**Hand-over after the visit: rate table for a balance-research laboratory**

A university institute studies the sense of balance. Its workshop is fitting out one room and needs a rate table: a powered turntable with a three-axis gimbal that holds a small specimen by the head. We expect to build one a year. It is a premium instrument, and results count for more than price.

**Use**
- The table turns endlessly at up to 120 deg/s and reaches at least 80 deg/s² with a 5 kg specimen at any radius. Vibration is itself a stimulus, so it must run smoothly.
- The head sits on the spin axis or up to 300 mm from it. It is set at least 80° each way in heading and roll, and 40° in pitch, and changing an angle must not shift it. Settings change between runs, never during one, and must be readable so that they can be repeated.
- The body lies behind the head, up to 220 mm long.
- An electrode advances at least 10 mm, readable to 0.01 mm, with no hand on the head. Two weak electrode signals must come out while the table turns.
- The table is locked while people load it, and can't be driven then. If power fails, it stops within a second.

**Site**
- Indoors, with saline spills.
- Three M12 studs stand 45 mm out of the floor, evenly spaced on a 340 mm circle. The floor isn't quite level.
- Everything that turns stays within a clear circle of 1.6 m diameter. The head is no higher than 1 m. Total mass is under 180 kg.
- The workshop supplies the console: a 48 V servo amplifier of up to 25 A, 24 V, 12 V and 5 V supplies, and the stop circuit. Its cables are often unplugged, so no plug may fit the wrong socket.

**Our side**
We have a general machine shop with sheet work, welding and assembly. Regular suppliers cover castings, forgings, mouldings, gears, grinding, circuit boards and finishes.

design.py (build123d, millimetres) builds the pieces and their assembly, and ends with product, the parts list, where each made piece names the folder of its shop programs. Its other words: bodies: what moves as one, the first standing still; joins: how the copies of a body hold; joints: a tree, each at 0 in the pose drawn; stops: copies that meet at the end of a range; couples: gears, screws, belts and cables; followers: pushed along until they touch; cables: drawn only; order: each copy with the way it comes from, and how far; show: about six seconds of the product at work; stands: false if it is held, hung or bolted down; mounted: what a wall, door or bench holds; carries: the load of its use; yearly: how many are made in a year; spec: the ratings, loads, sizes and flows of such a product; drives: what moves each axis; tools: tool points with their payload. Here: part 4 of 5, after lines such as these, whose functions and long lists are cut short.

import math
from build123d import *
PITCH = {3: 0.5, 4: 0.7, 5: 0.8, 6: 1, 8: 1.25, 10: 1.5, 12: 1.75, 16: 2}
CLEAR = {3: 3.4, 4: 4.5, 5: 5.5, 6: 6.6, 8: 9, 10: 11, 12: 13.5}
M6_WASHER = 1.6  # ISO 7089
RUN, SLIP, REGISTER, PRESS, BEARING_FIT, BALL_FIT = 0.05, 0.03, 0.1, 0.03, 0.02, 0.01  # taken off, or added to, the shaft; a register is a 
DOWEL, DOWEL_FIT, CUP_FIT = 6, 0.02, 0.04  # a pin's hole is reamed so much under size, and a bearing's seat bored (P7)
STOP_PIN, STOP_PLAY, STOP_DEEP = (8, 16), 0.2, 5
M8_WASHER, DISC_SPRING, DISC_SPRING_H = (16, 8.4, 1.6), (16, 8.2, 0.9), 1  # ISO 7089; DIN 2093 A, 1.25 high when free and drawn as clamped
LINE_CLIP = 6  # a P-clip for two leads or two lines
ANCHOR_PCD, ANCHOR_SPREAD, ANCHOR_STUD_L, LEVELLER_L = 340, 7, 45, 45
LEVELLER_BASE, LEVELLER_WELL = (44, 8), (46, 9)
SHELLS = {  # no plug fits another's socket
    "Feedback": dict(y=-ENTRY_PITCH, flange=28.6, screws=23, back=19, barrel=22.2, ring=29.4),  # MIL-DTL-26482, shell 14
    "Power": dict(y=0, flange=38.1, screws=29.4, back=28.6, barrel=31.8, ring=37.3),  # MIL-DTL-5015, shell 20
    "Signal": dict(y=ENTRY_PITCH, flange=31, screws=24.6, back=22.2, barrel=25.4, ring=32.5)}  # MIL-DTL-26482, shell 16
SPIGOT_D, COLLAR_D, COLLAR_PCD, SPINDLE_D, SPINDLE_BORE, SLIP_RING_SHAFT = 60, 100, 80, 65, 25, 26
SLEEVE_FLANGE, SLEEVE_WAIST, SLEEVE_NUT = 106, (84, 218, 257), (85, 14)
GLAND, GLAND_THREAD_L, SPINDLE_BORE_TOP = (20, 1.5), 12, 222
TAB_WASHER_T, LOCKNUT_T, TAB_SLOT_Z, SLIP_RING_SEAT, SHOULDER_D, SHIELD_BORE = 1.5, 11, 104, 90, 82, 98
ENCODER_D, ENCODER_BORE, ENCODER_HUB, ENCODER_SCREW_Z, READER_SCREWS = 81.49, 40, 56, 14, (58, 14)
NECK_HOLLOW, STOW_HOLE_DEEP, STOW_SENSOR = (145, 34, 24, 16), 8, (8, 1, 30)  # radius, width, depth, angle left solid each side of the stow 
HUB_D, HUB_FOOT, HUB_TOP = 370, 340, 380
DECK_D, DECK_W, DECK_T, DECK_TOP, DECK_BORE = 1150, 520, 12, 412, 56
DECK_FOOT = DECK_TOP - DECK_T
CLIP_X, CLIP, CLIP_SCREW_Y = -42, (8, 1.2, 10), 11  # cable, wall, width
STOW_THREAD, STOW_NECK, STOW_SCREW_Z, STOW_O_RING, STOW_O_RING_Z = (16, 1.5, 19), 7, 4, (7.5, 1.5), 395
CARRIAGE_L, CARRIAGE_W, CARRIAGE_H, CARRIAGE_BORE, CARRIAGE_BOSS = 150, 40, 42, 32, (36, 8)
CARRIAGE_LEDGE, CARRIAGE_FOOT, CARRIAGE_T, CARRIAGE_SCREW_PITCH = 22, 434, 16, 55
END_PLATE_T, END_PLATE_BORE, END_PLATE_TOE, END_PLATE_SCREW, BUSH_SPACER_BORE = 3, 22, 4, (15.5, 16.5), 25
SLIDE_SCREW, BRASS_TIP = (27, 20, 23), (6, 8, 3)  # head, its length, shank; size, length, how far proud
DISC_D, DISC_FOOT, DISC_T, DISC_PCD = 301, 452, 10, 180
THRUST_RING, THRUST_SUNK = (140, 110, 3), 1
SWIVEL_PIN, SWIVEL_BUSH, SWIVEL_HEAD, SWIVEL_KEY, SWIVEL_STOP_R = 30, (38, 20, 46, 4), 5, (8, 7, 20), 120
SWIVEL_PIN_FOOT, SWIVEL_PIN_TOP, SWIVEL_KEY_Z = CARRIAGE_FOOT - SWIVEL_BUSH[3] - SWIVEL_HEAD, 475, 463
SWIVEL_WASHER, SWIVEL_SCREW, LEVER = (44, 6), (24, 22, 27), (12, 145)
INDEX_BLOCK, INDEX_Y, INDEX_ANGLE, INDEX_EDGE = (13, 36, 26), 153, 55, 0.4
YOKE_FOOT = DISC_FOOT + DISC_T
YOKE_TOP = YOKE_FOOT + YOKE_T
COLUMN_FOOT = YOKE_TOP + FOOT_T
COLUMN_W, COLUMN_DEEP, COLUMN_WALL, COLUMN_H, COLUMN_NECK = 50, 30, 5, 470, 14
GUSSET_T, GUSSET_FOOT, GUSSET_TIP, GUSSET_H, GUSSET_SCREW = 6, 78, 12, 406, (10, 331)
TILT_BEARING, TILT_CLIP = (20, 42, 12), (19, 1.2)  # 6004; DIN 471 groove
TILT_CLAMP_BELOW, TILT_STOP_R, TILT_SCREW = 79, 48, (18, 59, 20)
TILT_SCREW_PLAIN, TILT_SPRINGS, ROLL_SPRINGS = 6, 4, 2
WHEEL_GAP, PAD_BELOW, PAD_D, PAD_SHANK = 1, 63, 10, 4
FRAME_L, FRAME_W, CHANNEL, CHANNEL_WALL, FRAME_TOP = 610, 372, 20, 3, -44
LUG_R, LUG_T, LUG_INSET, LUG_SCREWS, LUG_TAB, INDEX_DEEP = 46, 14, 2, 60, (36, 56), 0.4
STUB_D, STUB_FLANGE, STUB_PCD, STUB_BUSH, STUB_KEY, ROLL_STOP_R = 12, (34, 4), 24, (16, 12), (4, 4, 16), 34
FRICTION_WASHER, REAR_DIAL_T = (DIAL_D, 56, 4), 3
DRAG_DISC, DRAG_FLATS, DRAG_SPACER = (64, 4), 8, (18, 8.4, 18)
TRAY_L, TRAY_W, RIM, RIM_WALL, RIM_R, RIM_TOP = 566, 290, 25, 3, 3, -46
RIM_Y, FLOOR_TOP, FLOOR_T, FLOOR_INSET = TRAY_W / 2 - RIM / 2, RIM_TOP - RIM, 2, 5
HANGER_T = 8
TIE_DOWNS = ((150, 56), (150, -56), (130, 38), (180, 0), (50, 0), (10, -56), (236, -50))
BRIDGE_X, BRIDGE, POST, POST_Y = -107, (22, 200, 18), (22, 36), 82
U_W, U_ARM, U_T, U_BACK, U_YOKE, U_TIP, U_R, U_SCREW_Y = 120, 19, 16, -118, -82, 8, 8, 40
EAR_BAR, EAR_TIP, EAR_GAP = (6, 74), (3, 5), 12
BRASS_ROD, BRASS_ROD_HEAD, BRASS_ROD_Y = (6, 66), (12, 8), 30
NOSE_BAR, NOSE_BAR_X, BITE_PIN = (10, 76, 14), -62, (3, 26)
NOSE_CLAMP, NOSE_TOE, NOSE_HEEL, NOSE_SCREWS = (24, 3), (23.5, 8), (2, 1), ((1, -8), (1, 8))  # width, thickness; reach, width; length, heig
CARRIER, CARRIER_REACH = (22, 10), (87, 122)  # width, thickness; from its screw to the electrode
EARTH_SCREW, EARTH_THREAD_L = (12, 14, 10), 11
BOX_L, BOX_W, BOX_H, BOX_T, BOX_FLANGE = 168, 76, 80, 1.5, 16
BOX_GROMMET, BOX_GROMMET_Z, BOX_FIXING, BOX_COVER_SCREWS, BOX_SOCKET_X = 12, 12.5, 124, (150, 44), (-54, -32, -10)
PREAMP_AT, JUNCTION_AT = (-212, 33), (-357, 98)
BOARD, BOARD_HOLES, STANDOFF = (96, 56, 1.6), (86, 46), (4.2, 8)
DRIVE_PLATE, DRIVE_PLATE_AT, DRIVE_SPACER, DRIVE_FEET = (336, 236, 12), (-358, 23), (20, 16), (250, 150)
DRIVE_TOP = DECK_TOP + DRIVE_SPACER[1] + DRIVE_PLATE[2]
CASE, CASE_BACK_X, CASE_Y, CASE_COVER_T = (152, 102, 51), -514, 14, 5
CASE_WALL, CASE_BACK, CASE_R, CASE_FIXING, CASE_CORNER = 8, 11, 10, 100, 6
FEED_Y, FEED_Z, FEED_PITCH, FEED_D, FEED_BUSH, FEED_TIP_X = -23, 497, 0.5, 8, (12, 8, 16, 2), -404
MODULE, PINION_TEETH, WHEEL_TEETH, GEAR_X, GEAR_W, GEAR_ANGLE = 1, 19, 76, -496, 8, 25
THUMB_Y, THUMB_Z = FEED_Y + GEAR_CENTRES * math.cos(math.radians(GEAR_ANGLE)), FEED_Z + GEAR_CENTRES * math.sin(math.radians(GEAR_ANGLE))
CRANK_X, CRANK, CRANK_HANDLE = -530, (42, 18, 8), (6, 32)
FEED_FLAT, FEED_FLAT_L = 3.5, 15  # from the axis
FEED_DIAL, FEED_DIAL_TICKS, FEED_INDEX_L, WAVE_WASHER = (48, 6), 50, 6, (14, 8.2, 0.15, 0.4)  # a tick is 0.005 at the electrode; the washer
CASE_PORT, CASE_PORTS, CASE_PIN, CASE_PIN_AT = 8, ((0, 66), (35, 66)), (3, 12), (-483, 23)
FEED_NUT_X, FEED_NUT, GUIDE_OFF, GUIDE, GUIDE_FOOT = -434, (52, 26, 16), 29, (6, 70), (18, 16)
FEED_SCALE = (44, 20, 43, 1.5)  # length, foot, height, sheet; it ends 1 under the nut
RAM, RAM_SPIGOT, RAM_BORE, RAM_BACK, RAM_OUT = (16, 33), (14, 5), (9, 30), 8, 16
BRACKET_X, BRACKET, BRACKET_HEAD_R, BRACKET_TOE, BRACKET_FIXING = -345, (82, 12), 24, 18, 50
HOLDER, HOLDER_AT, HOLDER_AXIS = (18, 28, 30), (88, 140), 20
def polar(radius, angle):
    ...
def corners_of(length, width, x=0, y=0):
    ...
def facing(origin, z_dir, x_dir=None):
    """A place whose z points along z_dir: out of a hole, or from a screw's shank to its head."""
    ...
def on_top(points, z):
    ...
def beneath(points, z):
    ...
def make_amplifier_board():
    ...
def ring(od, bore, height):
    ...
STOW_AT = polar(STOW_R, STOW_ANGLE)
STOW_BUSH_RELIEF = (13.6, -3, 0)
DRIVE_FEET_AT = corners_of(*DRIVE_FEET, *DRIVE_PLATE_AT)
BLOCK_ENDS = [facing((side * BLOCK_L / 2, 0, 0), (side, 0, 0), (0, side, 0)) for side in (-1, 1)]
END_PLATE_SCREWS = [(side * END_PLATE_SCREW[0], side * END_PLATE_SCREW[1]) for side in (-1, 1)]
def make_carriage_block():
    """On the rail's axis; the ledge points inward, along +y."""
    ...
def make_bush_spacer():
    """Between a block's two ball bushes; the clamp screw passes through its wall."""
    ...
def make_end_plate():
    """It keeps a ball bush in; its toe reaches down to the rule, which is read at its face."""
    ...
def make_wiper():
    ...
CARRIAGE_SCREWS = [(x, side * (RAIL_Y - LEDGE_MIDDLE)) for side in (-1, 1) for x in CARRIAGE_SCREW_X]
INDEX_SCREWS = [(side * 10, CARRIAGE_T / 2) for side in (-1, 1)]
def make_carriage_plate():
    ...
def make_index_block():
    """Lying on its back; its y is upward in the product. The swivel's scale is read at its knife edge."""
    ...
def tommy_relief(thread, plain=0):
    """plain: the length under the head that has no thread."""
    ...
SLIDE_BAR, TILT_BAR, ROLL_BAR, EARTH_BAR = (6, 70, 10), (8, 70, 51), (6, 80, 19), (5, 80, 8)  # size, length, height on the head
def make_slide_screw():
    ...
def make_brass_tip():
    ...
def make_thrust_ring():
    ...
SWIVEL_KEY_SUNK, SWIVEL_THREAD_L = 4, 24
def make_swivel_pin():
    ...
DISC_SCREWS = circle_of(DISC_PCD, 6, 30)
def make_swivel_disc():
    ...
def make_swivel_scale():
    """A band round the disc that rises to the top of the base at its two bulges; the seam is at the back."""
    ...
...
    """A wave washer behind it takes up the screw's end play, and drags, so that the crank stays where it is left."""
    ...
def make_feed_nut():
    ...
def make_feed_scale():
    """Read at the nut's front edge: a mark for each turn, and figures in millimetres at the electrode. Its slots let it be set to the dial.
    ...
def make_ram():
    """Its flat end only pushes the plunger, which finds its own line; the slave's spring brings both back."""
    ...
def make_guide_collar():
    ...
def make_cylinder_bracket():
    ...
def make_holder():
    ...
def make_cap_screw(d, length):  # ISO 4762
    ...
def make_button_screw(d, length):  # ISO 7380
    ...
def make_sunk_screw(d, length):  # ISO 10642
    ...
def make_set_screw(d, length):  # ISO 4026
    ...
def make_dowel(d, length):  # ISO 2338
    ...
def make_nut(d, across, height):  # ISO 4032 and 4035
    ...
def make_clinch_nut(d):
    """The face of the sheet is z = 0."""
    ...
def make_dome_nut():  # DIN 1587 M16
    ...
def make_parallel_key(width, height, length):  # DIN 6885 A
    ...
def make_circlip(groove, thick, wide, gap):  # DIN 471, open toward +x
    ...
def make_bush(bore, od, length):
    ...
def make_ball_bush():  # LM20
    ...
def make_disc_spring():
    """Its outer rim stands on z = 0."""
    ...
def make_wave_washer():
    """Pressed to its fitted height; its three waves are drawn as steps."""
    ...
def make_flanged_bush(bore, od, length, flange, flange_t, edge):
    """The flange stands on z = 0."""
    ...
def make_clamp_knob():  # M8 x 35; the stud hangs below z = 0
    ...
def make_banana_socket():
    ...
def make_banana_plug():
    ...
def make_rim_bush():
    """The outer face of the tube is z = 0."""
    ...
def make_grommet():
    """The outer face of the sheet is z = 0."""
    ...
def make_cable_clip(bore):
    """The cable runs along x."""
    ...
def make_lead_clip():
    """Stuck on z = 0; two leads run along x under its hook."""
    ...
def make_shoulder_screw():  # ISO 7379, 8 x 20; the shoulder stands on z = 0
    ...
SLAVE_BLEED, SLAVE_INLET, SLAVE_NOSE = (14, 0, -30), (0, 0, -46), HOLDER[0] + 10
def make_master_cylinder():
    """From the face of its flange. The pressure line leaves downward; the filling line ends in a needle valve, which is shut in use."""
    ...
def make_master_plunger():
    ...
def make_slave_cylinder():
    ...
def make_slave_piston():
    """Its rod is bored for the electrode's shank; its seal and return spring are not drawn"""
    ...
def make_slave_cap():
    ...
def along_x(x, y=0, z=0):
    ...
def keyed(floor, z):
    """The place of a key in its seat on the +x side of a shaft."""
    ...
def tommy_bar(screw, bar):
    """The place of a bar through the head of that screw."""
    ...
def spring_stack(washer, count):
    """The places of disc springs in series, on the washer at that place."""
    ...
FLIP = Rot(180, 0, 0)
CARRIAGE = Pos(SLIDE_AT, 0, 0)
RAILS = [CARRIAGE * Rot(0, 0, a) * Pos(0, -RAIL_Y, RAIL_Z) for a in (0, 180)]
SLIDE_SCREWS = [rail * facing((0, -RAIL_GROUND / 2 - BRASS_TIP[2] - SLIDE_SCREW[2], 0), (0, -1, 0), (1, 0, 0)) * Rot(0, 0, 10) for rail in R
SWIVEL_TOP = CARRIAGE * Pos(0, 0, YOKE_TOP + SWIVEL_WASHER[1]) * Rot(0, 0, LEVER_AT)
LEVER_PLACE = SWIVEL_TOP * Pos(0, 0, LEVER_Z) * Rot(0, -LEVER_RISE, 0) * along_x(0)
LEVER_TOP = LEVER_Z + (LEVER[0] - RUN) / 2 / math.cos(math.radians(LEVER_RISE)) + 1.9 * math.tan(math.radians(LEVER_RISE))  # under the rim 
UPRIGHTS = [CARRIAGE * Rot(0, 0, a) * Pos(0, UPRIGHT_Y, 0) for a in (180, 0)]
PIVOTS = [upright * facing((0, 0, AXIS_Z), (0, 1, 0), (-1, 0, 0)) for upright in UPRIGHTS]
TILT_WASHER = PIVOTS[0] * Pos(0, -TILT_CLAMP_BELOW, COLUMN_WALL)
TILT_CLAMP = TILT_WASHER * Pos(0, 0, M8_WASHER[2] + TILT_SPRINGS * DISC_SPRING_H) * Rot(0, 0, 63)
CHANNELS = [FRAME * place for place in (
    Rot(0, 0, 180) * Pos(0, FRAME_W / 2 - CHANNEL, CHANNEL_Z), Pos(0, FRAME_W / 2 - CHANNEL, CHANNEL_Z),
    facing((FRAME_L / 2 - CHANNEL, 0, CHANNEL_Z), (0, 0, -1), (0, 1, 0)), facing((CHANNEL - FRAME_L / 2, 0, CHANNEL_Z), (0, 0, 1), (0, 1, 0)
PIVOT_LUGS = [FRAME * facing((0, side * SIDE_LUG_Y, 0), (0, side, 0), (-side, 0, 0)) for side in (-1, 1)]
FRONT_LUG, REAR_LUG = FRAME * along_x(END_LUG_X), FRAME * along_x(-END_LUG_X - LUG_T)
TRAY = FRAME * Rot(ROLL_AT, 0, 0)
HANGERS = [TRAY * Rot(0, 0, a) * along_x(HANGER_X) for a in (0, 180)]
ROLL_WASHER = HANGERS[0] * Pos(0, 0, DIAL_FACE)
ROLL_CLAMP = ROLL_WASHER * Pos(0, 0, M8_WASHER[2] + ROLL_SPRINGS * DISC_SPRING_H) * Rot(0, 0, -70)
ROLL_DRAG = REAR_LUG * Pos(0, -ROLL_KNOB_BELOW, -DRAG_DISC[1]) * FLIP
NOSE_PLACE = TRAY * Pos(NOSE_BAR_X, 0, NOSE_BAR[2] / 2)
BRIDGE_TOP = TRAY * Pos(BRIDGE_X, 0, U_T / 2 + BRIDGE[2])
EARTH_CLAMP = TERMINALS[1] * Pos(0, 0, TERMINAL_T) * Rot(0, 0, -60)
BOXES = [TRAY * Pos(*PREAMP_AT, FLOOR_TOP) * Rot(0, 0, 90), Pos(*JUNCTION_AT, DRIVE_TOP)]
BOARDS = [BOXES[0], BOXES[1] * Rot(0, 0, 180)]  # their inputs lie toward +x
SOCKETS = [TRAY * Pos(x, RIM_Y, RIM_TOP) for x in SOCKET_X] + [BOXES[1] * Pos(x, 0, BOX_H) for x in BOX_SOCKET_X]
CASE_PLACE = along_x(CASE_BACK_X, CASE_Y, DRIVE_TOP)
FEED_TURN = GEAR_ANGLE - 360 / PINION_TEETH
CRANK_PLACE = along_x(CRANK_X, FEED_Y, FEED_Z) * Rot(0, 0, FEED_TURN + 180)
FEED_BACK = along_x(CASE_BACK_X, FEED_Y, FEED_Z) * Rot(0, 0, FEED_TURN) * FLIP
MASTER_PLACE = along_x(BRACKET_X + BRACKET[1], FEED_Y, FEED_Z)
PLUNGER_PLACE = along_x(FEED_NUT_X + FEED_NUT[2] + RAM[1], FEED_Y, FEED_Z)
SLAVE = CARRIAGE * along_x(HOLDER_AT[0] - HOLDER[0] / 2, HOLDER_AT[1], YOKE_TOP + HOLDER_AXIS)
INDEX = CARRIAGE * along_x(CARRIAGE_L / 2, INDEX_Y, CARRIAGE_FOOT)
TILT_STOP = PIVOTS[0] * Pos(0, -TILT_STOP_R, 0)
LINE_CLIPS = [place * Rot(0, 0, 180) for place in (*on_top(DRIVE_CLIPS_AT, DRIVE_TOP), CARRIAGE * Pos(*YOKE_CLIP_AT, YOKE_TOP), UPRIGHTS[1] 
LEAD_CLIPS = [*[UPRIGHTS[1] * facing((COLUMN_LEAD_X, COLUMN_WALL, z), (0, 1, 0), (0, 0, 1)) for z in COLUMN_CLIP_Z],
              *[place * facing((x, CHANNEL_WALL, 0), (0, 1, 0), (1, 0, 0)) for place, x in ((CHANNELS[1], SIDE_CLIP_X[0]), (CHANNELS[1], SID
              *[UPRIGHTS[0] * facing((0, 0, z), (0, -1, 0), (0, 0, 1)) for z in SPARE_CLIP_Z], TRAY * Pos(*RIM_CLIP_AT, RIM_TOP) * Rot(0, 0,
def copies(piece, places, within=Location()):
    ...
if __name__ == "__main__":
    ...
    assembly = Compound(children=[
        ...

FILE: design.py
        Pos(CLIP_X, 0, DECK_TOP) * make_cable_clip(CLIP[0]),  # Cable clip-1
        Pos(CLIP_X, CLIP_SCREW_Y, DECK_TOP + 2 * CLIP[1]) * make_button_screw(4, 10),  # Cable clip screw-1
        *copies(make_cable_clip(LINE_CLIP), LINE_CLIPS),  # Line clip
        *copies(make_button_screw(4, 10), [clip * Pos(0, CLIP_SCREW_Y, 2 * CLIP[1]) for clip in LINE_CLIPS]),  # Line clip screw

        # The microdrive and the junction box
        Pos(*DRIVE_PLATE_AT, DRIVE_TOP - DRIVE_PLATE[2]) * make_drive_plate(),  # Drive plate-1
        *copies(ring(DRIVE_SPACER[0], CLEAR[6], DRIVE_SPACER[1]), on_top(DRIVE_FEET_AT, DECK_TOP)),  # Drive spacer
        *copies(ring(12, 6.4, M6_WASHER), beneath(DRIVE_FEET_AT, DECK_FOOT)),  # Drive plate washer
        *copies(make_cap_screw(6, 40), beneath(DRIVE_FEET_AT, DECK_FOOT - M6_WASHER)),  # Drive plate screw
        CASE_PLACE * make_gear_case(),  # Gear case-1
        CASE_PLACE * Pos(0, 0, CASE[2]) * make_case_cover(),  # Case cover-1
        *copies(make_sunk_screw(3, 12), on_top(CASE_COVER_SCREWS, CASE[2] + CASE_COVER_T), CASE_PLACE),  # Case cover screw
        *copies(make_sunk_screw(5, 20), beneath(CASE_SCREWS, DRIVE_TOP - DRIVE_PLATE[2])),  # Case screw
        *copies(make_sunk_screw(6, 25), beneath(BRACKET_SCREWS, DRIVE_TOP - DRIVE_PLATE[2])),  # Bracket screw
        *copies(make_flanged_bush(FEED_D, *FEED_BUSH, 0.4), [Pos(*FEED_AT, CASE_BACK), Pos(*FEED_AT, CASE[2]) * FLIP], CASE_PLACE),  # Feed bush
        along_x(GEAR_X, FEED_Y, FEED_Z) * Rot(0, 0, FEED_TURN) * make_feed_screw(),  # Feed screw-1
        along_x(GEAR_X, THUMB_Y, THUMB_Z) * Rot(0, 0, GEAR_ANGLE + 180 + 180 / WHEEL_TEETH) * make_thumb_wheel(),  # Thumb wheel-1
        CASE_PLACE * Pos(*THUMB_AT, CASE_BACK) * make_shoulder_screw(),  # Thumb wheel axle-1
        CRANK_PLACE * make_crank(),  # Crank-1
        CRANK_PLACE * Pos(CRANK[0], 0, CRANK[2] - CRANK_HANDLE[1]) * make_dowel(*CRANK_HANDLE),  # Crank handle-1
        CRANK_PLACE * facing((-FEED_FLAT - 5, 0, CRANK[2] / 2), (-1, 0, 0)) * make_set_screw(4, 5),  # Crank set screw-1
        FEED_BACK * ring(*M8_WASHER),  # Feed washer-1
        FEED_BACK * Pos(0, 0, M8_WASHER[2]) * make_wave_washer(),  # Feed wave washer-1
        FEED_BACK * Pos(0, 0, M8_WASHER[2] + WAVE_WASHER[3]) * make_feed_dial(),  # Feed dial-1
        Pos(*CASE_PIN_AT, DRIVE_TOP + CASE[1] - CASE_PIN[1] / 2) * make_dowel(*CASE_PIN),  # Case pin-1
        CASE_PLACE * Pos(*GUIDE_AT, CASE[2]) * make_dowel(*GUIDE),  # Guide rod-1
        CASE_PLACE * Pos(*GUIDE_AT, CASE[2] + CASE_COVER_T) * make_guide_collar(),  # Guide collar-1
        along_x(FEED_NUT_X, FEED_Y, FEED_Z) * make_feed_nut(),  # Feed nut-1
        Pos(*FEED_SCALE_AT, DRIVE_TOP) * make_feed_scale(),  # Feed scale-1
        *copies(make_button_screw(4, 10), on_top(FEED_SCALE_SCREWS, DRIVE_TOP + FEED_SCALE[3])),  # Feed scale screw
        along_x(FEED_NUT_X + FEED_NUT[2], FEED_Y, FEED_Z) * make_ram(),  # Ram-1
        along_x(BRACKET_X, FEED_Y, FEED_Z) * make_cylinder_bracket(),  # Cylinder bracket-1
        MASTER_PLACE * make_master_cylinder(),  # Master cylinder-1
        PLUNGER_PLACE * make_master_plunger(),  # Master plunger-1
        BOXES[1] * make_box_base(),  # Junction box-1
        BOXES[1] * Pos(0, 0, BOX_H) * make_junction_cover(),  # Junction cover-1
        *copies(make_amplifier_board(), [board * Pos(0, 0, STANDOFF[1]) for board in BOARDS]),  # Amplifier board
        *copies(make_button_screw(4, 6), [box * Pos(side * BOX_FIXING / 2, 0, BOX_T) for box in BOXES for side in (-1, 1)]),  # Box screw
        *copies(make_button_screw(3, 6), [box * place for box in BOXES for place in on_top(corners_of(*BOX_COVER_SCREWS), BOX_H)]),  # Box cover screw
        *copies(make_clinch_nut(3), [box * place for box in BOXES for place in beneath(corners_of(*BOX_COVER_SCREWS), BOX_BASE_H - BOX_T)]),  # Box nut
        *copies(make_grommet(), [box * facing((side * BOX_L / 2, 0, BOX_GROMMET_Z), (side, 0, 0)) for box in BOXES for side in (-1, 1)]),  # Grommet
        *copies(make_banana_socket(), SOCKETS[4:]),  # Box socket
        *copies(make_nut(8, 13, 4), [socket * Pos(0, 0, -BOX_T - 4) for socket in SOCKETS[4:]]),  # Box socket nut
        SOCKETS[4] * Pos(0, 0, 4) * make_banana_plug(),  # Yellow plug-1
        SOCKETS[5] * Pos(0, 0, 4) * make_banana_plug(),  # Blue plug-1
        *copies(make_banana_plug(), [SOCKETS[k] * Pos(0, 0, 4) for k in (0, 6)]),  # Red plug
        # The carriage
        *copies(make_carriage_block(), RAILS),  # Carriage block
        *copies(make_ball_bush(), [rail * end * FLIP for rail in RAILS for end in BLOCK_ENDS]),  # Rail bush
        *copies(make_bush_spacer(), [rail * along_x(0) for rail in RAILS]),  # Bush spacer
        *copies(make_end_plate(), [rail * end for rail in RAILS for end in BLOCK_ENDS]),  # End plate
        *copies(make_sunk_screw(3, 10), [rail * end * place for rail in RAILS for end in BLOCK_ENDS for place in on_top(END_PLATE_SCREWS, END_PLATE_T)]),  # End plate screw
        *copies(make_wiper(), [rail * facing((side * CARRIAGE_L / 2, 0, 0), (side, 0, 0)) for rail in RAILS for side in (-1, 1)]),  # Wiper
        *copies(make_slide_screw(), SLIDE_SCREWS),  # Slide clamp screw
        *copies(make_brass_tip(), [screw * Pos(0, 0, -SLIDE_SCREW[2] - BRASS_TIP[2]) for screw in SLIDE_SCREWS]),  # Brass tip
        *copies(make_dowel(*SLIDE_BAR[:2]), [tommy_bar(screw, SLIDE_BAR) for screw in SLIDE_SCREWS]),  # Slide tommy bar
        CARRIAGE * Pos(0, 0, CARRIAGE_FOOT) * make_carriage_plate(),  # Carriage plate-1
        *copies(make_cap_screw(6, 20), on_top(CARRIAGE_SCREWS, CARRIAGE_FOOT + CARRIAGE_T - 7), CARRIAGE),  # Carriage screw
        CARRIAGE * Pos(0, 0, CARRIAGE_FOOT) * FLIP * make_flanged_bush(SWIVEL_PIN, *SWIVEL_BUSH, 0.6),  # Swivel bush-1
        CARRIAGE * Pos(0, 0, DISC_FOOT - THRUST_RING[2]) * make_thrust_ring(),  # Thrust ring-1
        CARRIAGE * Pos(0, -SWIVEL_STOP_R, DISC_FOOT - 12) * make_dowel(*STOP_PIN),  # Swivel stop-1
        INDEX * make_index_block(),  # Index block-1
        *copies(make_cap_screw(4, 16), on_top(INDEX_SCREWS, INDEX_BLOCK[0] - 4.5), INDEX),  # Index screw
        # The yoke
        CARRIAGE * Pos(0, 0, SWIVEL_PIN_FOOT) * make_swivel_pin(),  # Swivel pin-1
        CARRIAGE * keyed(SWIVEL_PIN / 2 - SWIVEL_KEY_SUNK, SWIVEL_KEY_Z) * make_parallel_key(*SWIVEL_KEY),  # Swivel key-1
        CARRIAGE * Pos(0, 0, DISC_FOOT) * make_swivel_disc(),  # Swivel disc-1
        CARRIAGE * Pos(0, 0, DISC_FOOT) * make_swivel_scale(),  # Swivel scale-1
        CARRIAGE * Pos(0, 0, YOKE_FOOT) * make_yoke_base(),  # Yoke base-1
        *copies(make_cap_screw(6, 12), beneath(DISC_SCREWS, DISC_FOOT + 6.2), CARRIAGE),  # Disc screw
        CARRIAGE * Pos(0, 0, YOKE_TOP) * make_swivel_washer(),  # Swivel washer-1
        SWIVEL_TOP * make_swivel_screw(),  # Swivel clamp screw-1
        LEVER_PLACE * make_swivel_lever(),  # Swivel lever-1
        SWIVEL_TOP * Pos(0, 0, LEVER_TOP + 5) * make_set_screw(5, 5),  # Lever set screw-1
        CARRIAGE * Pos(*HOLDER_AT, YOKE_TOP) * make_holder(),  # Slave holder-1
        *copies(make_sunk_screw(4, 25), beneath(HOLDER_SCREWS, YOKE_FOOT), CARRIAGE),  # Holder screw
        SLAVE * make_slave_cylinder(),  # Slave cylinder-1
        SLAVE * Pos(0, 0, HOLDER[0]) * make_slave_cap(),  # Slave cap-1
        SLAVE * make_slave_piston(),  # Slave piston-1
        *copies(make_foot(), [upright * Pos(0, 0, YOKE_TOP) for upright in UPRIGHTS]),  # Foot
        *copies(make_column(), [upright * Pos(0, 0, COLUMN_FOOT) for upright in UPRIGHTS]),  # Column
        *copies(make_gusset(), [upright * facing((side * COLUMN_W / 2, GUSSET_T * (side > 0), COLUMN_FOOT), (0, -side, 0), (side, 0, 0)) for upright in UPRIGHTS for side in (-1, 1)]),  # Gusset
        *copies(make_rib(), [upright * along_x(-GUSSET_T / 2, COLUMN_WALL, COLUMN_FOOT) for upright in UPRIGHTS]),  # Rib
        UPRIGHTS[0] * facing((-COLUMN_W / 2 - GUSSET_SCREW[0], GUSSET_T, COLUMN_FOOT + GUSSET_SCREW[1]), (0, 1, 0)) * make_button_screw(5, 5),  # Gusset screw-1
        *copies(make_cap_screw(8, 25), on_top(FOOT_SCREWS, COLUMN_FOOT), CARRIAGE),  # Foot screw
        *copies(make_dowel(DOWEL, 24), on_top(FOOT_DOWELS, COLUMN_FOOT - 24), CARRIAGE),  # Foot dowel
        *copies(make_pivot_pin(), PIVOTS),  # Pivot pin
        *copies(make_pivot_block(), [pivot * Pos(0, 0, COLUMN_WALL) for pivot in PIVOTS]),  # Pivot block
        *copies(make_dome_nut(), [pivot * Pos(0, 0, COLUMN_DEEP) for pivot in PIVOTS]),  # Pivot nut
        *copies(ring(27, TILT_BEARING[0], TILT_BEARING[2]), [pivot * Pos(0, 0, BEARING_FRONT) for pivot in PIVOTS]),  # Tilt bearing inner ring
        *copies(make_circlip(*TILT_CLIP, 2.6, 3.6), [pivot * Pos(0, 0, BEARING_FRONT - TILT_CLIP[1]) for pivot in PIVOTS]),  # Pivot circlip
        TILT_STOP * FLIP * make_cap_screw(6, 12),  # Tilt stop-1
        TILT_STOP * Pos(0, 0, COLUMN_WALL) * make_nut(6, 10, 5.2),  # Tilt stop nut-1
        PIVOTS[0] * Pos(0, -PAD_BELOW, 0) * make_clamp_pad(),  # Clamp pad-1
        *copies(make_lead_clip(), LEAD_CLIPS),  # Lead clip
        *copies(ring(*M8_WASHER), [TILT_WASHER, ROLL_WASHER]),  # Clamp washer
        *copies(make_disc_spring(), spring_stack(TILT_WASHER, TILT_SPRINGS) + spring_stack(ROLL_WASHER, ROLL_SPRINGS)),  # Disc spring
        TILT_CLAMP * make_tilt_screw(),  # Tilt clamp screw-1
        tommy_bar(TILT_CLAMP, TILT_BAR) * make_dowel(*TILT_BAR[:2]),  # Tilt tommy bar-1
        PIVOTS[0] * Pos(0, -TILT_CLAMP_BELOW, -JAW_T) * make_clamp_jaw(),  # Clamp jaw-1
        # The frame
        CHANNELS[0] * make_near_side(),  # Frame near side-1
        CHANNELS[1] * make_far_side(),  # Frame far side-1
        *copies(make_frame_end(), CHANNELS[2:]),  # Frame end
        *copies(make_packing(), [channel_place * Pos(0, CHANNEL_WALL, 0) for channel_place in CHANNELS]),  # Packing
        *copies(make_pivot_lug(), PIVOT_LUGS),  # Pivot lug
        FRONT_LUG * make_front_lug(),  # Front lug-1
        REAR_LUG * make_rear_lug(),  # Rear lug-1
        *copies(make_button_screw(5, 30), [lug * foot * Pos(0, 0, CHANNEL) for lug in (*PIVOT_LUGS, FRONT_LUG, REAR_LUG) for foot in LUG_FEET]),  # Lug screw
        *copies(ring(TILT_BEARING[1], 27.6, TILT_BEARING[2]), [lug * Pos(0, 0, LUG_T - TILT_BEARING[2]) for lug in PIVOT_LUGS]),  # Tilt bearing outer ring
        PIVOT_LUGS[0] * Pos(0, 0, LUG_T) * make_tilt_wheel(),  # Tilt wheel-1
        *copies(make_sunk_screw(5, 25), on_top(WHEEL_SCREWS, LUG_T + WHEEL_FACE), PIVOT_LUGS[0]),  # Wheel screw
        *copies(make_bush(STUB_D, *STUB_BUSH), [lug * Pos(0, 0, 1) for lug in (FRONT_LUG, REAR_LUG)]),  # Roll bush
        ROLL_DRAG * ring(*DRAG_SPACER),  # Drag spacer-1
        ROLL_DRAG * Pos(0, 0, DRAG_SPACER[2]) * make_clamp_knob(),  # Roll drag knob-1
        # The tray
        TRAY * Pos(0, RIM_Y, RIM_TOP - RIM / 2) * make_socket_rim(),  # Socket rim-1
        TRAY * facing((PREAMP_AT[0], RIM_Y - RIM / 2, RIM_TOP - RIM / 2), (0, -1, 0)) * make_rim_bush(),  # Rim bush-1
        TRAY * Rot(0, 0, 180) * Pos(0, RIM_Y, RIM_TOP - RIM / 2) * make_post_rim(),  # Post rim-1
        *copies(make_end_rim(), [Rot(0, 0, a) * Pos(0, TRAY_L / 2 - RIM / 2, RIM_TOP - RIM / 2) for a in (-90, 90)], TRAY),  # End rim
        TRAY * Pos(0, 0, FLOOR_TOP - FLOOR_T) * make_tray_floor(),  # Tray floor-1
        *copies(make_hanger(), HANGERS),  # Hanger
        HANGERS[0] * make_front_stub(),  # Front stub-1
        HANGERS[1] * make_rear_stub(),  # Rear stub-1
        *copies(make_cap_screw(4, 10), [hanger * place for hanger in HANGERS for place in beneath(STUB_SCREWS, -STUB_FLANGE[1])]),  # Stub screw
        HANGERS[0] * Pos(0, 0, HANGER_T) * make_thrust_washer(),  # Thrust washer-1
        HANGERS[0] * Pos(0, 0, DIAL_SEAT - FRICTION_WASHER[2]) * make_friction_washer(),  # Friction washer-1
        HANGERS[0] * keyed(STUB_D / 2 - STUB_KEY_SUNK, STUB_KEY_Z) * make_parallel_key(*STUB_KEY),  # Dial key-1
        HANGERS[0] * Pos(0, 0, DIAL_SEAT) * make_front_dial(),  # Front dial-1
        ROLL_CLAMP * make_roll_nut(),  # Roll clamp nut-1
        tommy_bar(ROLL_CLAMP, ROLL_BAR) * make_dowel(*ROLL_BAR[:2]),  # Roll tommy bar-1
        HANGERS[1] * Pos(0, 0, HANGER_T) * make_rear_dial(),  # Rear dial-1
        HANGERS[1] * Pos(0, ROLL_STOP_R, 0) * make_dowel(*STOP_PIN),  # Roll stop-1
        HANGERS[1] * Pos(0, 0, DRAG_SEAT) * make_drag_disc(),  # Drag disc-1
        TRAY * Pos(*RIM_POSTS[0], RIM_TOP) * make_peg(),  # Peg-1
        *copies(make_tie_post(), on_top(RIM_POSTS[1:], RIM_TOP), TRAY),  # Tie post
        *copies(make_button_screw(5, 40), beneath(RIM_POSTS, FLOOR_TOP - FLOOR_T), TRAY),  # Rim post screw
        *copies(make_crush_sleeve(), on_top(RIM_POSTS, FLOOR_TOP), TRAY),  # Crush sleeve
        *copies(make_clinch_nut(4), beneath([*PREAMP_SCREWS, *TIE_DOWNS], FLOOR_TOP - FLOOR_T), TRAY),  # Floor nut
        *copies(make_button_screw(4, 6), on_top(TIE_DOWNS, FLOOR_TOP), TRAY),  # Tie-down screw
        *copies(make_banana_socket(), SOCKETS[:2]),  # White socket
        *copies(make_banana_socket(), SOCKETS[2:4]),  # Red socket
        BOXES[0] * make_box_base(),  # Preamp box-1
        BOXES[0] * Pos(0, 0, BOX_H) * make_preamp_cover(),  # Preamp cover-1
        # The head holder and its specimen
        *copies(make_bridge_post(), on_top(POSTS, FLOOR_TOP), TRAY),  # Bridge post
        *copies(make_button_screw(5, 12), beneath(POST_SCREWS, FLOOR_TOP - FLOOR_T), TRAY),  # Post screw
        TRAY * Pos(BRIDGE_X, 0, U_T / 2) * make_bridge(),  # Bridge-1
        *copies(make_cap_screw(5, 20), on_top(POSTS + U_SCREWS, U_T / 2 + BRIDGE[2] - 6), TRAY),  # Bridge screw
        EARTH_CLAMP * make_earth_screw(),  # Earth screw-1
        tommy_bar(EARTH_CLAMP, EARTH_BAR) * make_dowel(*EARTH_BAR[:2]),  # Earth tommy bar-1
        TRAY * make_head_frame(),  # Head frame-1
        *copies(make_ear_bar(), [facing((0, side * EAR_GAP, 0), (0, side, 0)) for side in (-1, 1)], TRAY),  # Ear bar
        *copies(make_brass_rod(), [along_x(U_YOKE, side * BRASS_ROD_Y) for side in (-1, 1)], TRAY),  # Brass rod
        *copies(make_rod_knob(), [along_x(U_YOKE + BRASS_ROD[1], side * BRASS_ROD_Y) for side in (-1, 1)], TRAY),  # Rod knob
        TRAY * Pos(NOSE_BAR_X, 0, 0) * make_nose_bar(),  # Nose bar-1
        *copies(make_set_screw(4, 5), on_top([*EAR_SCREWS, (NOSE_BAR_X, BRASS_ROD_Y)], (EAR_BAR[0] - RUN) / 2 + 5), TRAY),  # Holder set screw
        TRAY * along_x(NOSE_BAR_X - NOSE_BAR[0] / 2) * make_dowel(*BITE_PIN),  # Bite pin-1
        NOSE_PLACE * make_nose_clamp(),  # Nose clamp-1
        *copies(make_cap_screw(3, 12), on_top(NOSE_SCREWS, NOSE_CLAMP_TOP), NOSE_PLACE),  # Nose clamp screw
        BRIDGE_TOP * Rot(0, 0, 90) * Pos(CARRIER_REACH[0], 0, 0) * make_carrier(),  # Electrode carrier-1
        BRIDGE_TOP * Pos(0, 0, CARRIER[1]) * ring(12, 6.4, M6_WASHER),  # Carrier washer-1
        BRIDGE_TOP * Pos(0, 0, CARRIER[1] + M6_WASHER) * make_cap_screw(6, 25),  # Carrier screw-1
        TRAY * make_skull(),  # Specimen-1
    ])

# ======== The product

ORANGE, GREEN, BLACK, GREY, DARK_GREEN = "#e2561d paint", "#a9cfbf paint", "black paint", "#c4c9cc paint", "#26423f paint"
ALUMINIUM, SHEET_ALUMINIUM, STEEL, IRON = "aluminium 6061-T6", "aluminium 5052-H32", "mild steel S235", "cast iron"
STAINLESS, STAINLESS_SHEET, BRASS, ACETAL = "stainless steel 303", "stainless steel 304", "brass C360", "acetal (POM)"
OILED, TOUGH = "blackened steel", "alloy steel 42CrMo4"  # the latter as quenched and tempered bar


def made(name, material, finish, folder=None, **more):
    return {name: {"folder": folder or name.lower().replace(" ", "_"), "material": material, "finish": finish, **more}}


def bought(name, what, finish=None, material=None, grams=None, **more):
    given = {"finish": finish, "material": material, "grams": grams}
    return {name: {"bought": what, **{key: value for key, value in given.items() if value}, **more}}


def thread(male, d, pitch, start, end):
    """A thread along z, or between two points."""
    start, end = ([0, 0, p] if isinstance(p, (int, float)) else list(p) for p in (start, end))
    return {"male": male, "d": d, "pitch": pitch, "from": start, "to": end}


def each(name, last, first=1):
    return [f"{name}-{k}" for k in range(first, last + 1)]


def one(*names):
    return [f"{name}-1" for name in names]


def point(place, *xyz):
    return [round(v, 3) for v in (place * Pos(*xyz)).position]


def direction(place, *xyz):
    return [round(v, 6) for v in (place * Pos(*xyz)).position - place.position]


def put(names, way=None, travel=60, place=Location(), **more):
    """A step of the assembly; way is where the pieces come from, in the axes of that place."""
    return {"put": [names] if isinstance(names, str) else names, **({"from": direction(place, *way), "travel": travel} if way else {}), **more}


def group(name, *steps):
    return {"group": name, "steps": list(steps)}


def cable(d, finish, *runs):
    """A cable through runs of (body, place, points); at each point it heads from the one before to the one after."""
    stations = [(body, Vector(point(place, *p))) for body, place, points in runs for p in points]
    ahead = lambda k: stations[k + 1][1] - stations[k][1] if 0 <= k < len(stations) - 1 else Vector()
    return {"d": d, "finish": finish, "through": [[body, list(p), [round(v, 3) for v in (ahead(k - 1) + ahead(k)).normalized()]] for k, (body, p) in enumerate(stations)]}


def coil(x, y, z, radius, turns, step):
    """Upright loops of spare cable, side by side along y."""
    return [(x + radius * math.sin(k * math.pi / 2), y + step * k / 4, z + radius * (1 - math.cos(k * math.pi / 2))) for k in range(4 * turns + 1)]


def flat_coil(x, y, z, radius, first, quarters):
    """Spare line lying on a plate, from that angle on; the quarter turns count anticlockwise."""
    way = 1 if quarters > 0 else -1
    return [(x + a, y + b, z + 0.8 * k) for k in range(abs(quarters) + 1) for a, b in [polar(radius, first + 90 * way * k)]]


HERE = Location()
ABOVE, BELOW, AHEAD, BEHIND, NEAR, FAR = (0, 0, 1), (0, 0, -1), (1, 0, 0), (-1, 0, 0), (0, -1, 0), (0, 1, 0)
MOTOR = "frameless torque motor 150 x 65, bore 98, 22 N m, 60 N m peak, 48 V, 2.6 N m/A, Hall sensors"
BRAKE = "spring-applied hollow-shaft brake 32 N m, 24 V 20 W, bore 62 with keyway 18, 140 x 38"
ENCODER = "magnetic encoder ring and reader 81, bore 40, 1048576 steps, RS-422"
SLIP_RING = "slip ring 24 ways 2 A, gold contacts, 56 x 55, shaft 26"
MASTER = "hydraulic microdrive master cylinder with filling valve, bore 8, stroke 24, M16 x 1"
SLAVE_UNIT = "hydraulic microdrive slave cylinder with electrode rod, return spring and knurled locknut, bore 11.3, stroke 12, M10"
UPPER, LOWER = "taper roller bearing 30214, 70 x 125 x 26.25", "taper roller bearing 30212, 60 x 110 x 23.75"
SOCKET, PLUG = "banana socket 4 mm, insulated, M8 x 0.75", "banana plug 4 mm"
SOCKET_THREAD = [thread(True, 8, 0.75, 0, -14)]
RACE, BRONZE, OLIVE = "bearing steel 100Cr6", "sintered bronze", "#3d3a2c paint"
FEEDBACK_PAIR, SIGNAL_PAIR = (f"bayonet connector pair MIL-DTL-26482 {insert}, flanged, with cable clamp" for insert in ("14-19, 19 pins of 7.5 A", "16-26, 26 pins of 7.5 A"))
COUPLING = lambda male: thread(male, SHELLS["Power"]["barrel"], 1.41, 7, 18)  # 1 1/4-18 UNEF

pieces = {
    **made("Pedestal", IRON, GREEN), **made("Connector plate", ALUMINIUM, BLACK), **made("Bottom cover", STEEL, "zinc steel"), **made("Hatch", STEEL, GREEN),
    **made("Interface board", "FR4", "green"), **made("Amplifier board", "FR4", "green"),
    **made("Cartridge", IRON, "cast iron"), **made("End shield", IRON, "cast iron"),
    **made("Reader bracket", ALUMINIUM, "aluminium"), **made("Top cover", ALUMINIUM, BLACK), **made("Spindle", "steel C45", "ground steel"),
    **made("Rotor sleeve", "steel C45", "steel"), **made("Table hub", ALUMINIUM, GREEN), **made("Deck", ALUMINIUM, BLACK),
    **made("Table ring", ALUMINIUM, BLACK, threads=[thread(False, *STOW_THREAD[:2], (*STOW_AT, 0), (*STOW_AT, DECK_FOOT - HUB_TOP))]),
    **made("Stow bush", STAINLESS, "stainless steel", threads=[thread(True, *STOW_THREAD[:2], STOW_BUSH_RELIEF[1], -STOW_THREAD[2])]), **made("Stow pin", STAINLESS, "stainless steel"),
    **made("Rail", "hardened shaft steel", "steel"), **made("Rail block", ALUMINIUM, BLACK), **made("Slide rule", STAINLESS_SHEET, "stainless steel"),
    **made("Drive plate", ALUMINIUM, "#8f959b paint"), **made("Gear case", ALUMINIUM, GREY), **made("Case cover", ALUMINIUM, GREY),

    **made("Feed screw", STAINLESS, "stainless steel", threads=[thread(True, FEED_D, FEED_PITCH, FEED_TIP_X - GEAR_X, FEED_RELIEF[2])]),
    **made("Thumb wheel", ACETAL, "white plastic"), **made("Crank", ALUMINIUM, "aluminium"),
    **made("Guide collar", STAINLESS, "stainless steel"), **made("Feed dial", STAINLESS_SHEET, "stainless steel"),
    **made("Feed nut", BRASS, "nickel", threads=[thread(False, FEED_D, FEED_PITCH, 0, FEED_NUT[2] - RAM_SPIGOT[1])]),
    **made("Ram", STAINLESS, "stainless steel"), **made("Cylinder bracket", ALUMINIUM, "aluminium"), **made("Feed scale", SHEET_ALUMINIUM, "aluminium"),
    **made("Junction box", SHEET_ALUMINIUM, BLACK, "box_base"), **made("Junction cover", SHEET_ALUMINIUM, BLACK),
    **made("Preamp box", SHEET_ALUMINIUM, DARK_GREEN, "box_base"), **made("Preamp cover", SHEET_ALUMINIUM, DARK_GREEN),
    **made("Carriage block", ALUMINIUM, BLACK, threads=[thread(False, 10, 1.5, (0, -CARRIAGE_W / 2 - CARRIAGE_BOSS[1], 0), (0, -CARRIAGE_BORE / 2, 0))]),
    **made("Bush spacer", ALUMINIUM, "aluminium"), **made("End plate", ALUMINIUM, BLACK),
    **made("Wiper", "felt", "grey felt"), **made("Slide clamp screw", TOUGH, "nickel", threads=[thread(True, 10, 1.5, -3, -SLIDE_SCREW[2])]),
    **made("Brass tip", BRASS, "brass"), **made("Carriage plate", ALUMINIUM, BLACK), **made("Thrust ring", "phosphor bronze", "bronze"), **made("Index block", ALUMINIUM, "aluminium"),
    **made("Swivel pin", "steel C45", OILED, threads=[thread(False, 12, 1.75, SWIVEL_PIN_TOP - SWIVEL_PIN_FOOT, SWIVEL_PIN_TOP - SWIVEL_PIN_FOOT - SWIVEL_THREAD_L)]),
    **made("Swivel disc", ALUMINIUM, "aluminium"), **made("Swivel scale", SHEET_ALUMINIUM, "aluminium"), **made("Yoke base", ALUMINIUM, ORANGE),
    **made("Swivel washer", STAINLESS_SHEET, "stainless steel"), **made("Swivel lever", TOUGH, "nickel"),
    **made("Swivel clamp screw", TOUGH, "nickel", threads=[thread(True, 12, 1.75, -3.5, -SWIVEL_SCREW[2])]), **made("Slave holder", ALUMINIUM, "aluminium"),
    **made("Foot", STEEL, ORANGE), **made("Column", STEEL, ORANGE), **made("Gusset", STEEL, ORANGE), **made("Rib", STEEL, ORANGE),
    **made("Pivot pin", "steel C45", OILED), **made("Pivot block", ALUMINIUM, ORANGE),
    **made("Tilt clamp screw", TOUGH, "nickel", threads=[thread(True, 8, 1.25, tommy_relief(8, TILT_SCREW_PLAIN)[1], -TILT_SCREW[2])]),
    **made("Clamp jaw", BRASS, "brass", threads=[thread(False, 8, 1.25, 0, JAW_T - 1)]), **made("Clamp pad", BRASS, "brass"),
    **made("Frame near side", STEEL, ORANGE), **made("Frame far side", STEEL, ORANGE), **made("Frame end", STEEL, ORANGE), **made("Packing", ALUMINIUM, ORANGE),
    **made("Pivot lug", ALUMINIUM, ORANGE), **made("Front lug", ALUMINIUM, ORANGE), **made("Rear lug", ALUMINIUM, ORANGE), **made("Tilt wheel", STAINLESS, "stainless steel"),
    **made("Socket rim", STEEL, ORANGE), **made("Post rim", STEEL, ORANGE), **made("End rim", STEEL, ORANGE), **made("Tray floor", STEEL, ORANGE), **made("Hanger", STEEL, ORANGE),
    **made("Front stub", TOUGH, "nickel", threads=[thread(True, 8, 1.25, FRONT_STUB_RELIEF[2], DIAL_FACE + STUB_THREAD_L)]), **made("Rear stub", STAINLESS, "stainless steel"),
    **made("Thrust washer", ACETAL, "black plastic"), **made("Friction washer", ACETAL, "black plastic"), **made("Front dial", ALUMINIUM, "aluminium"),
    **made("Roll clamp nut", BRASS, "nickel", threads=[thread(False, 8, 1.25, 0, ROLL_NUT_THREAD_L)]), **made("Rear dial", STAINLESS_SHEET, "stainless steel"),
    **made("Peg", ACETAL, "black plastic"), **made("Tie post", STAINLESS, "stainless steel"), **made("Crush sleeve", STAINLESS, "stainless steel"),
    **made("Bridge post", ALUMINIUM, "aluminium"),
    **made("Bridge", ALUMINIUM, "aluminium", threads=[thread(False, 6, 1, (0, BRIDGE[1] / 2, BRIDGE[2] / 2), (0, BRIDGE[1] / 2 - EARTH_THREAD_L, BRIDGE[2] / 2))]),
    **made("Earth screw", TOUGH, "nickel", threads=[thread(True, 6, 1, -2, -EARTH_SCREW[2])]),
    **made("Head frame", ALUMINIUM, "aluminium", threads=[thread(False, 5, 0.8, (U_YOKE, side * BRASS_ROD_Y, 0), (U_YOKE - BRASS_ROD_THREAD[1] - 2, side * BRASS_ROD_Y, 0)) for side in (-1, 1)]),
    **made("Ear bar", STAINLESS, "stainless steel"), **made("Rod knob", BRASS, "brass", threads=[thread(False, 5, 0.8, 0, BRASS_ROD_HEAD[1])]),
    **made("Brass rod", BRASS, "brass", threads=[thread(True, 5, 0.8, -1.5, -BRASS_ROD_THREAD[1]), thread(True, 5, 0.8, BRASS_ROD_RELIEFS[1][2], BRASS_ROD[1] + BRASS_ROD_HEAD[1])]),
    **made("Nose bar", ALUMINIUM, "aluminium"), **made("Nose clamp", BRASS, "brass"), **made("Electrode carrier", ALUMINIUM, "aluminium"), **made("Drag disc", STAINLESS_SHEET, "stainless steel"),

    **bought("Specimen", "head phantom of a small animal", "#f1ecd8 plastic", "resin", 35, prop=True),
    **bought("Upper cup", UPPER, "ground steel", RACE, 412), **bought("Upper cone", UPPER, "ground steel", RACE, 838),
    **bought("Lower cup", LOWER, "ground steel", RACE, 290), **bought("Lower cone", LOWER, "ground steel", RACE, 590),
    **bought("Motor stator", MOTOR, "steel", "laminated silicon steel, copper in its slots", 2760), **bought("Motor windings", MOTOR, "copper", "copper, potted", 710),
    **bought("Motor rotor", MOTOR, "nickel", "steel ring with neodymium magnets", 1430), **bought("Motor leads", MOTOR, "green", "copper wire in ptfe, glass-epoxy board", 6.9),
    **bought("Brake body", BRAKE, "zinc steel", "steel, copper", 2100), **bought("Brake disc", BRAKE, "dark grey", "steel, friction lining", 620),
    **bought("Encoder ring", ENCODER, "black magnetic rim on steel", STEEL, 380, threads=[thread(False, 4, 0.7, *[(*polar(d / 2, a), ENCODER_SCREW_Z) for d in (ENCODER_HUB, ENCODER_BORE)]) for a in (0, 90)]),
    **bought("Encoder reader", ENCODER, "zinc", "zinc die casting", 32),
    **bought("Slip ring rotor", SLIP_RING, "aluminium", "aluminium", 90), **bought("Slip ring stator", SLIP_RING, "black plastic", "aluminium", 240),
    **bought("Shaft seal", "rotary shaft seal 100 x 120 x 12, type A, nbr", "black rubber", "rubber NBR", 60),
    **bought("Upper grease seal", "rotary shaft seal 70 x 85 x 8, type A, nbr", "black rubber", "rubber NBR", 28),
    **bought("Lower grease seal", "rotary shaft seal 60 x 80 x 8, type A, nbr", "black rubber", "rubber NBR", 34),
    **bought("Grease ring", "Nilos ring 30212 AV", "zinc steel", "steel DC01", 15),
    **bought("Spindle gland", "cable gland M20 x 1.5, cable 7 to 13 mm, nylon, IP68", "grey plastic", "PA6", 11, threads=[thread(True, *GLAND, 0, -8)]),
    **bought("Stow sensor", "inductive proximity sensor M8 x 1 x 30, flush, 2 mm, 5 to 30 V, NPN normally closed, IP67", "stainless steel", STAINLESS, 9, threads=[thread(True, *STOW_SENSOR[:2], 0, -STOW_SENSOR[2])]),
    **bought("Sensor nut", "ISO4035 M8x1"),
    **bought("Levelling screw", "levelling foot M12, 45 high, hexagon socket, swivel base 44 x 8", OILED, "steel C45", 115, threads=[thread(True, 12, PITCH[12], LEVELLER_BASE[1], LEVELLER_L)]),
    **bought("Sleeve nut", "bearing locknut KMK13 with locking insert, M65 x 2", "steel", "steel C45", 240, threads=[thread(False, SPINDLE_D, 2, 0, SLEEVE_NUT[1])]),
    **bought("Locknut", "bearing locknut KM12, M60 x 2", "steel", "steel C45", 170, threads=[thread(False, 60, 2, 0, LOCKNUT_T)]),
    **bought("Tab washer", "bearing tab washer MB12", "steel", "steel DC01", 25),
    **bought("Pivot circlip", "shaft circlip DIN 471 20 x 1.2, groove 19 x 1.3", OILED, "spring steel", 1.3, flexible=True),
    **bought("Spindle key", "parallel key DIN6885 A 18 x 11 x 32, steel C45", "bright steel", "steel C45", 44),
    **bought("Swivel key", "parallel key DIN6885 A 8 x 7 x 20, steel C45", "bright steel", "steel C45", 8),
    **bought("Dial key", "parallel key DIN6885 A 4 x 4 x 16, steel C45", "bright steel", "steel C45", 2),
    **bought("Power connector", "flanged panel connector MIL-DTL-5015 20-15, 7 pins of 23 A", OLIVE, "aluminium", 36, threads=[COUPLING(True)]),
    **bought("Power plug", "cable plug MIL-DTL-5015 20-15, with cable clamp", OLIVE, "aluminium", 75, threads=[COUPLING(False)]),
    **bought("Feedback connector", FEEDBACK_PAIR, OLIVE, "aluminium", 18), **bought("Feedback plug", FEEDBACK_PAIR, OLIVE, "aluminium", 35),
    **bought("Signal connector", SIGNAL_PAIR, OLIVE, "aluminium", 22), **bought("Signal plug", SIGNAL_PAIR, OLIVE, "aluminium", 45), **bought("Connector screw", "ISO4762 M3x8", OILED),
    **bought("Deck dowel", "slotted spring dowel 8 x 50, wall 1.5, ISO 8752", OILED, "spring steel", 11.2),
    **bought("Pull ring", "wire ring 25 x 1.6", "brass", "brass C260", 1.3), **bought("Stow O-ring", "ORING 7.5x1.5"), **bought("Stow set screw", "ISO4026 M4x6"),
    **bought("Ring terminal", "crimp ring terminal M6, blue, 1.5-2.5 mm2", "tin", "copper, tinned", 1.15), **bought("Lead clip", "self-adhesive cable clip 16 x 12", "black plastic", "PA6", 0.5),
    **bought("Rail bush", "linear ball bush 20 x 32 x 42, standard, 882 N", "ground steel", RACE, 87), **bought("Roll bush", "sintered bush 12 x 16 x 12", "bronze", BRONZE, 7),
    **bought("Swivel bush", "flanged sintered bush 30 x 38 x 20, flange 46 x 4", "bronze", BRONZE, 70),
    **bought("Feed bush", "flanged sintered bush 8 x 12 x 8, flange 16 x 2", "bronze", BRONZE, 4),
    **bought("Tilt bearing inner ring", "BEARING 6004"), **bought("Tilt bearing outer ring", "BEARING 6004"),
    **bought("Roll drag knob", "fluted knob 40 with stud M8 x 35", "black plastic", "bakelite, steel stud", 34, threads=[thread(True, 8, 1.25, 0, -35)]),
    **bought("Thumb wheel axle", "shoulder screw 8 x 20, M6, ISO 7379, 12.9", OILED, "alloy steel 42CrMo4", 15, threads=[thread(True, 6, 1, 0, -11)]),
    **bought("Master cylinder", MASTER, "stainless steel", STAINLESS, 130, threads=[thread(True, 16, 1, 0, -BRACKET[1])]),
    **bought("Master plunger", MASTER, "stainless steel", STAINLESS, 18), **bought("Slave piston", SLAVE_UNIT, "stainless steel", STAINLESS, 9),
    **bought("Slave cylinder", SLAVE_UNIT, "dark grey", "aluminium", 30, threads=[thread(True, 10, 1.5, 0, SLAVE_NOSE)]),
    **bought("Slave cap", SLAVE_UNIT, "aluminium", "aluminium", 7, threads=[thread(False, 10, 1.5, 0, 13)]),
    **bought("Drive spacer", "aluminium spacer 20 x 6.6 x 16", "aluminium", "aluminium", 12),
    **bought("Rim bush", "nylon cable bush for an 8 mm hole, bore 6.4", "black plastic", "PA6", 0.2),
    **bought("Grommet", "rubber grommet for a 12 mm hole, 12 x 8, 1.5 mm panel", "black rubber", "rubber", 1),
    **bought("White socket", SOCKET, "white plastic", "PA6, brass", 3, threads=SOCKET_THREAD), **bought("Red socket", SOCKET + ", red", "red plastic", "PA6, brass", 3, threads=SOCKET_THREAD),
    **bought("Box socket", SOCKET + ", black", "black plastic", "PA6, brass", 3, threads=SOCKET_THREAD), **bought("Box socket nut", "ISO4035 M8x0.75"),
    **bought("Red plug", PLUG + ", red", "red plastic", "PA6, brass", 4), **bought("Yellow plug", PLUG + ", yellow", "yellow plastic", "PA6, brass", 4),
    **bought("Blue plug", PLUG + ", blue", "blue plastic", "PA6, brass", 4),
    **bought("Anchor stud", "ROD M12x45"), **bought("Anchor nut", "ISO4032 M12"), **bought("Anchor washer", "ISO7089 M12"), **bought("Levelling nut", "ISO4035 M12"),
    **bought("Connector plate screw", "ISO4762 M4x14"), **bought("Bottom cover screw", "ISO7380 M5x10"), **bought("Standoff", "STANDOFF M3x8"), **bought("Board screw", "ISO7380 M3x6"),
    **bought("Cartridge screw", "ISO4762 M8x30"), **bought("End shield screw", "ISO4762 M6x25"), **bought("Earth washer", "ISO7089 M6"), **bought("Brake screw", "ISO4762 M6x50"),
    **bought("Reader bracket screw", "ISO4762 M4x20"), **bought("Reader screw", "ISO4762 M3x12"), **bought("Torque pin", "ISO2338 5x60"),
    **bought("Top cover screw", "ISO4762 M6x20"), **bought("Encoder set screw", "ISO4026 M4x8"), **bought("Slip ring set screw", "ISO4026 M4x14"),
    **bought("Hub dowel", "ISO2338 6x24"), **bought("Hub screw", "ISO4762 M8x30"),
    **bought("Deck screw", "ISO10642 M10x50", OILED), **bought("Rail block screw", "ISO4762 M8x25"), **bought("Rail set screw", "ISO4026 M6x10"),
    **bought("Drive plate screw", "ISO4762 M6x40"), **bought("Drive plate washer", "ISO7089 M6"), **bought("Case cover screw", "ISO10642 M3x12", OILED), **bought("Case screw", "ISO10642 M5x20"),
    **bought("Crank handle", "ISO2338 6x32"), **bought("Crank set screw", "ISO4026 M4x5"), **bought("Box screw", "ISO7380 M4x6"), **bought("Box cover screw", "ISO7380 M3x6", OILED),
    **bought("Slide tommy bar", "ISO2338 6x70"), **bought("Carriage screw", "ISO4762 M6x20"), **bought("Swivel stop", "ISO2338 8x16"), **bought("Index screw", "ISO4762 M4x16"),
    **bought("Disc screw", "ISO4762 M6x12"), **bought("Holder screw", "ISO10642 M4x25"), **bought("Foot screw", "ISO4762 M8x25"), **bought("Foot dowel", "ISO2338 6x24"),
    **bought("Pivot nut", "DIN1587 M16", "chrome"), **bought("Tilt stop", "ISO4762 M6x12"), **bought("Tilt stop nut", "ISO4032 M6"), **bought("Tilt tommy bar", "ISO2338 8x70"),
    **bought("Lug screw", "ISO7380 M5x30", ORANGE), **bought("Wheel screw", "ISO10642 M5x25"), **bought("Stub screw", "ISO4762 M4x10", OILED), **bought("Roll tommy bar", "ISO2338 6x80"),
    **bought("Roll stop", "ISO2338 8x16"), **bought("Tie-down screw", "ISO7380 M4x6", ORANGE), **bought("Post screw", "ISO7380 M5x12"), **bought("Bridge screw", "ISO4762 M5x20"),
    **bought("Earth tommy bar", "ISO2338 5x80"), **bought("Holder set screw", "ISO4026 M4x5", OILED), **bought("Bite pin", "ISO2338 3x26"),
    **bought("Rim post screw", "ISO7380 M5x40"), **bought("Guide rod", "ISO2338 6x70"), **bought("Cable clip screw", "ISO7380 M4x10"),
    **bought("Hatch screw", "ISO7380 M4x10"), **bought("Bracket screw", "ISO10642 M6x25"), **bought("Lever set screw", "ISO4026 M5x5"), **bought("Box nut", "CLINCH M3"), **bought("Floor nut", "CLINCH M4"),
    **bought("Cable clip", "nylon cable clamp for 8 mm cable, 10 wide, M4", "black plastic", "PA6", 1),
    **bought("Line clip", "nylon cable clamp for 6 mm cable, 10 wide, M4", "black plastic", "PA6", 0.8), **bought("Line clip screw", "ISO7380 M4x10"),
    **bought("Disc spring", "disc spring DIN 2093 A, 16 x 8.2 x 0.9, 1010 N", "phosphated, dark grey", "spring steel 51CrV4", 1.05), **bought("Clamp washer", "ISO7089 M8"),
    **bought("Feed wave washer", "wave spring washer 8 x 14 x 0.15, for 8 mm shaft, 25 N", OILED, "spring steel", 0.12, flexible=True), **bought("Feed washer", "ISO7089 M8"),
    **bought("Drag spacer", "steel spacer 18 x 8.4 x 18", OILED, STEEL, 28), **bought("End plate screw", "ISO10642 M3x10", OILED), **bought("Gusset screw", "ISO7380 M5x5", ORANGE),
    **bought("Case pin", "ISO2338 3x12"), **bought("Feed scale screw", "ISO7380 M4x10"), **bought("Nose clamp screw", "ISO4762 M3x12"), **bought("Carrier screw", "ISO4762 M6x25"), **bought("Carrier washer", "ISO7089 M6"),
}

FLOOR_NUTS = each("Floor nut", len(PREAMP_SCREWS) + len(TIE_DOWNS))
ROLL_SPRING_COPIES = each("Disc spring", TILT_SPRINGS + ROLL_SPRINGS, TILT_SPRINGS + 1)
# The clamp screws, the knob and the head holder's bars are drawn tight, each in the body that it locks, and not as joints of their own
bodies = {
    "base": one("Pedestal"),
    "deck": [*one("Spindle", "Upper cone", "Lower cone", "Rotor sleeve", "Motor rotor", "Sleeve nut", "Spindle gland", "Brake disc", "Grease ring", "Tab washer", "Locknut", "Encoder ring",
                  "Slip ring rotor", "Table hub", "Hub dowel", "Table ring", "Deck", "Stow bush", "Stow set screw", "Slide rule", "Cable clip", "Cable clip screw", "Drive plate", "Gear case", "Case cover",
                  "Encoder set screw", "Slip ring set screw", "Thumb wheel axle", "Feed washer", "Case pin", "Guide rod", "Guide collar", "Feed scale", "Cylinder bracket", "Master cylinder", "Junction box", "Junction cover", "Yellow plug", "Blue plug"),
             *each("Spindle key", 2), *each("Hub screw", 6), *each("Deck dowel", 2), *each("Deck screw", 6), *each("Rail", 2), *each("Rail block", 4), *each("Rail block screw", 8),
             *each("Rail set screw", 4), *each("Drive spacer", 4), *each("Drive plate screw", 4), *each("Drive plate washer", 4), *each("Case cover screw", 4), *each("Case screw", 2), *each("Feed bush", 2),
             "Amplifier board-2", "Red plug-2", *each("Standoff", 12, 9), *each("Board screw", 12, 9), *each("Box screw", 4, 3), *each("Box cover screw", 8, 5), *each("Grommet", 4, 3),
             *each("Box socket", 3), *each("Box socket nut", 3), *each("Box nut", 8, 5), *each("Bracket screw", 2), *each("Feed scale screw", 2), *each("Line clip", 2), *each("Line clip screw", 2)],
    "carriage": [*one("Carriage plate", "Swivel bush", "Thrust ring", "Swivel stop", "Index block"), *each("Carriage block", 2), *each("Rail bush", 4), *each("Wiper", 4),
                 *each("Slide clamp screw", 2), *each("Brass tip", 2), *each("Slide tommy bar", 2), *each("Carriage screw", 6), *each("Index screw", 2),
                 *each("Bush spacer", 2), *each("End plate", 4), *each("End plate screw", 8)],
    "yoke": [*one("Swivel pin", "Swivel key", "Swivel disc", "Swivel scale", "Yoke base", "Swivel washer", "Swivel clamp screw", "Swivel lever", "Slave holder", "Slave cylinder", "Slave cap",
                  "Lever set screw", "Tilt stop", "Tilt stop nut", "Tilt clamp screw", "Tilt tommy bar", "Clamp jaw", "Clamp pad", "Clamp washer", "Gusset screw"),
             *each("Disc spring", TILT_SPRINGS), *each("Lead clip", 2), *each("Lead clip", 7, 6), *each("Line clip", 4, 3), *each("Line clip screw", 4, 3),
             *each("Disc screw", 6), *each("Holder screw", 2), *each("Foot", 2), *each("Column", 2), *each("Gusset", 4), *each("Rib", 2), *each("Foot screw", 4), *each("Foot dowel", 4),
             *each("Pivot pin", 2), *each("Pivot block", 2), *each("Pivot nut", 2), *each("Tilt bearing inner ring", 2), *each("Pivot circlip", 2)],
    "frame": [*one("Frame near side", "Frame far side", "Front lug", "Rear lug", "Tilt wheel", "Roll drag knob", "Drag spacer"), *each("Frame end", 2), *each("Packing", 4), *each("Pivot lug", 2),
              *each("Lug screw", 8), *each("Tilt bearing outer ring", 2), *each("Wheel screw", 3), *each("Roll bush", 2), *each("Lead clip", 5, 3)],
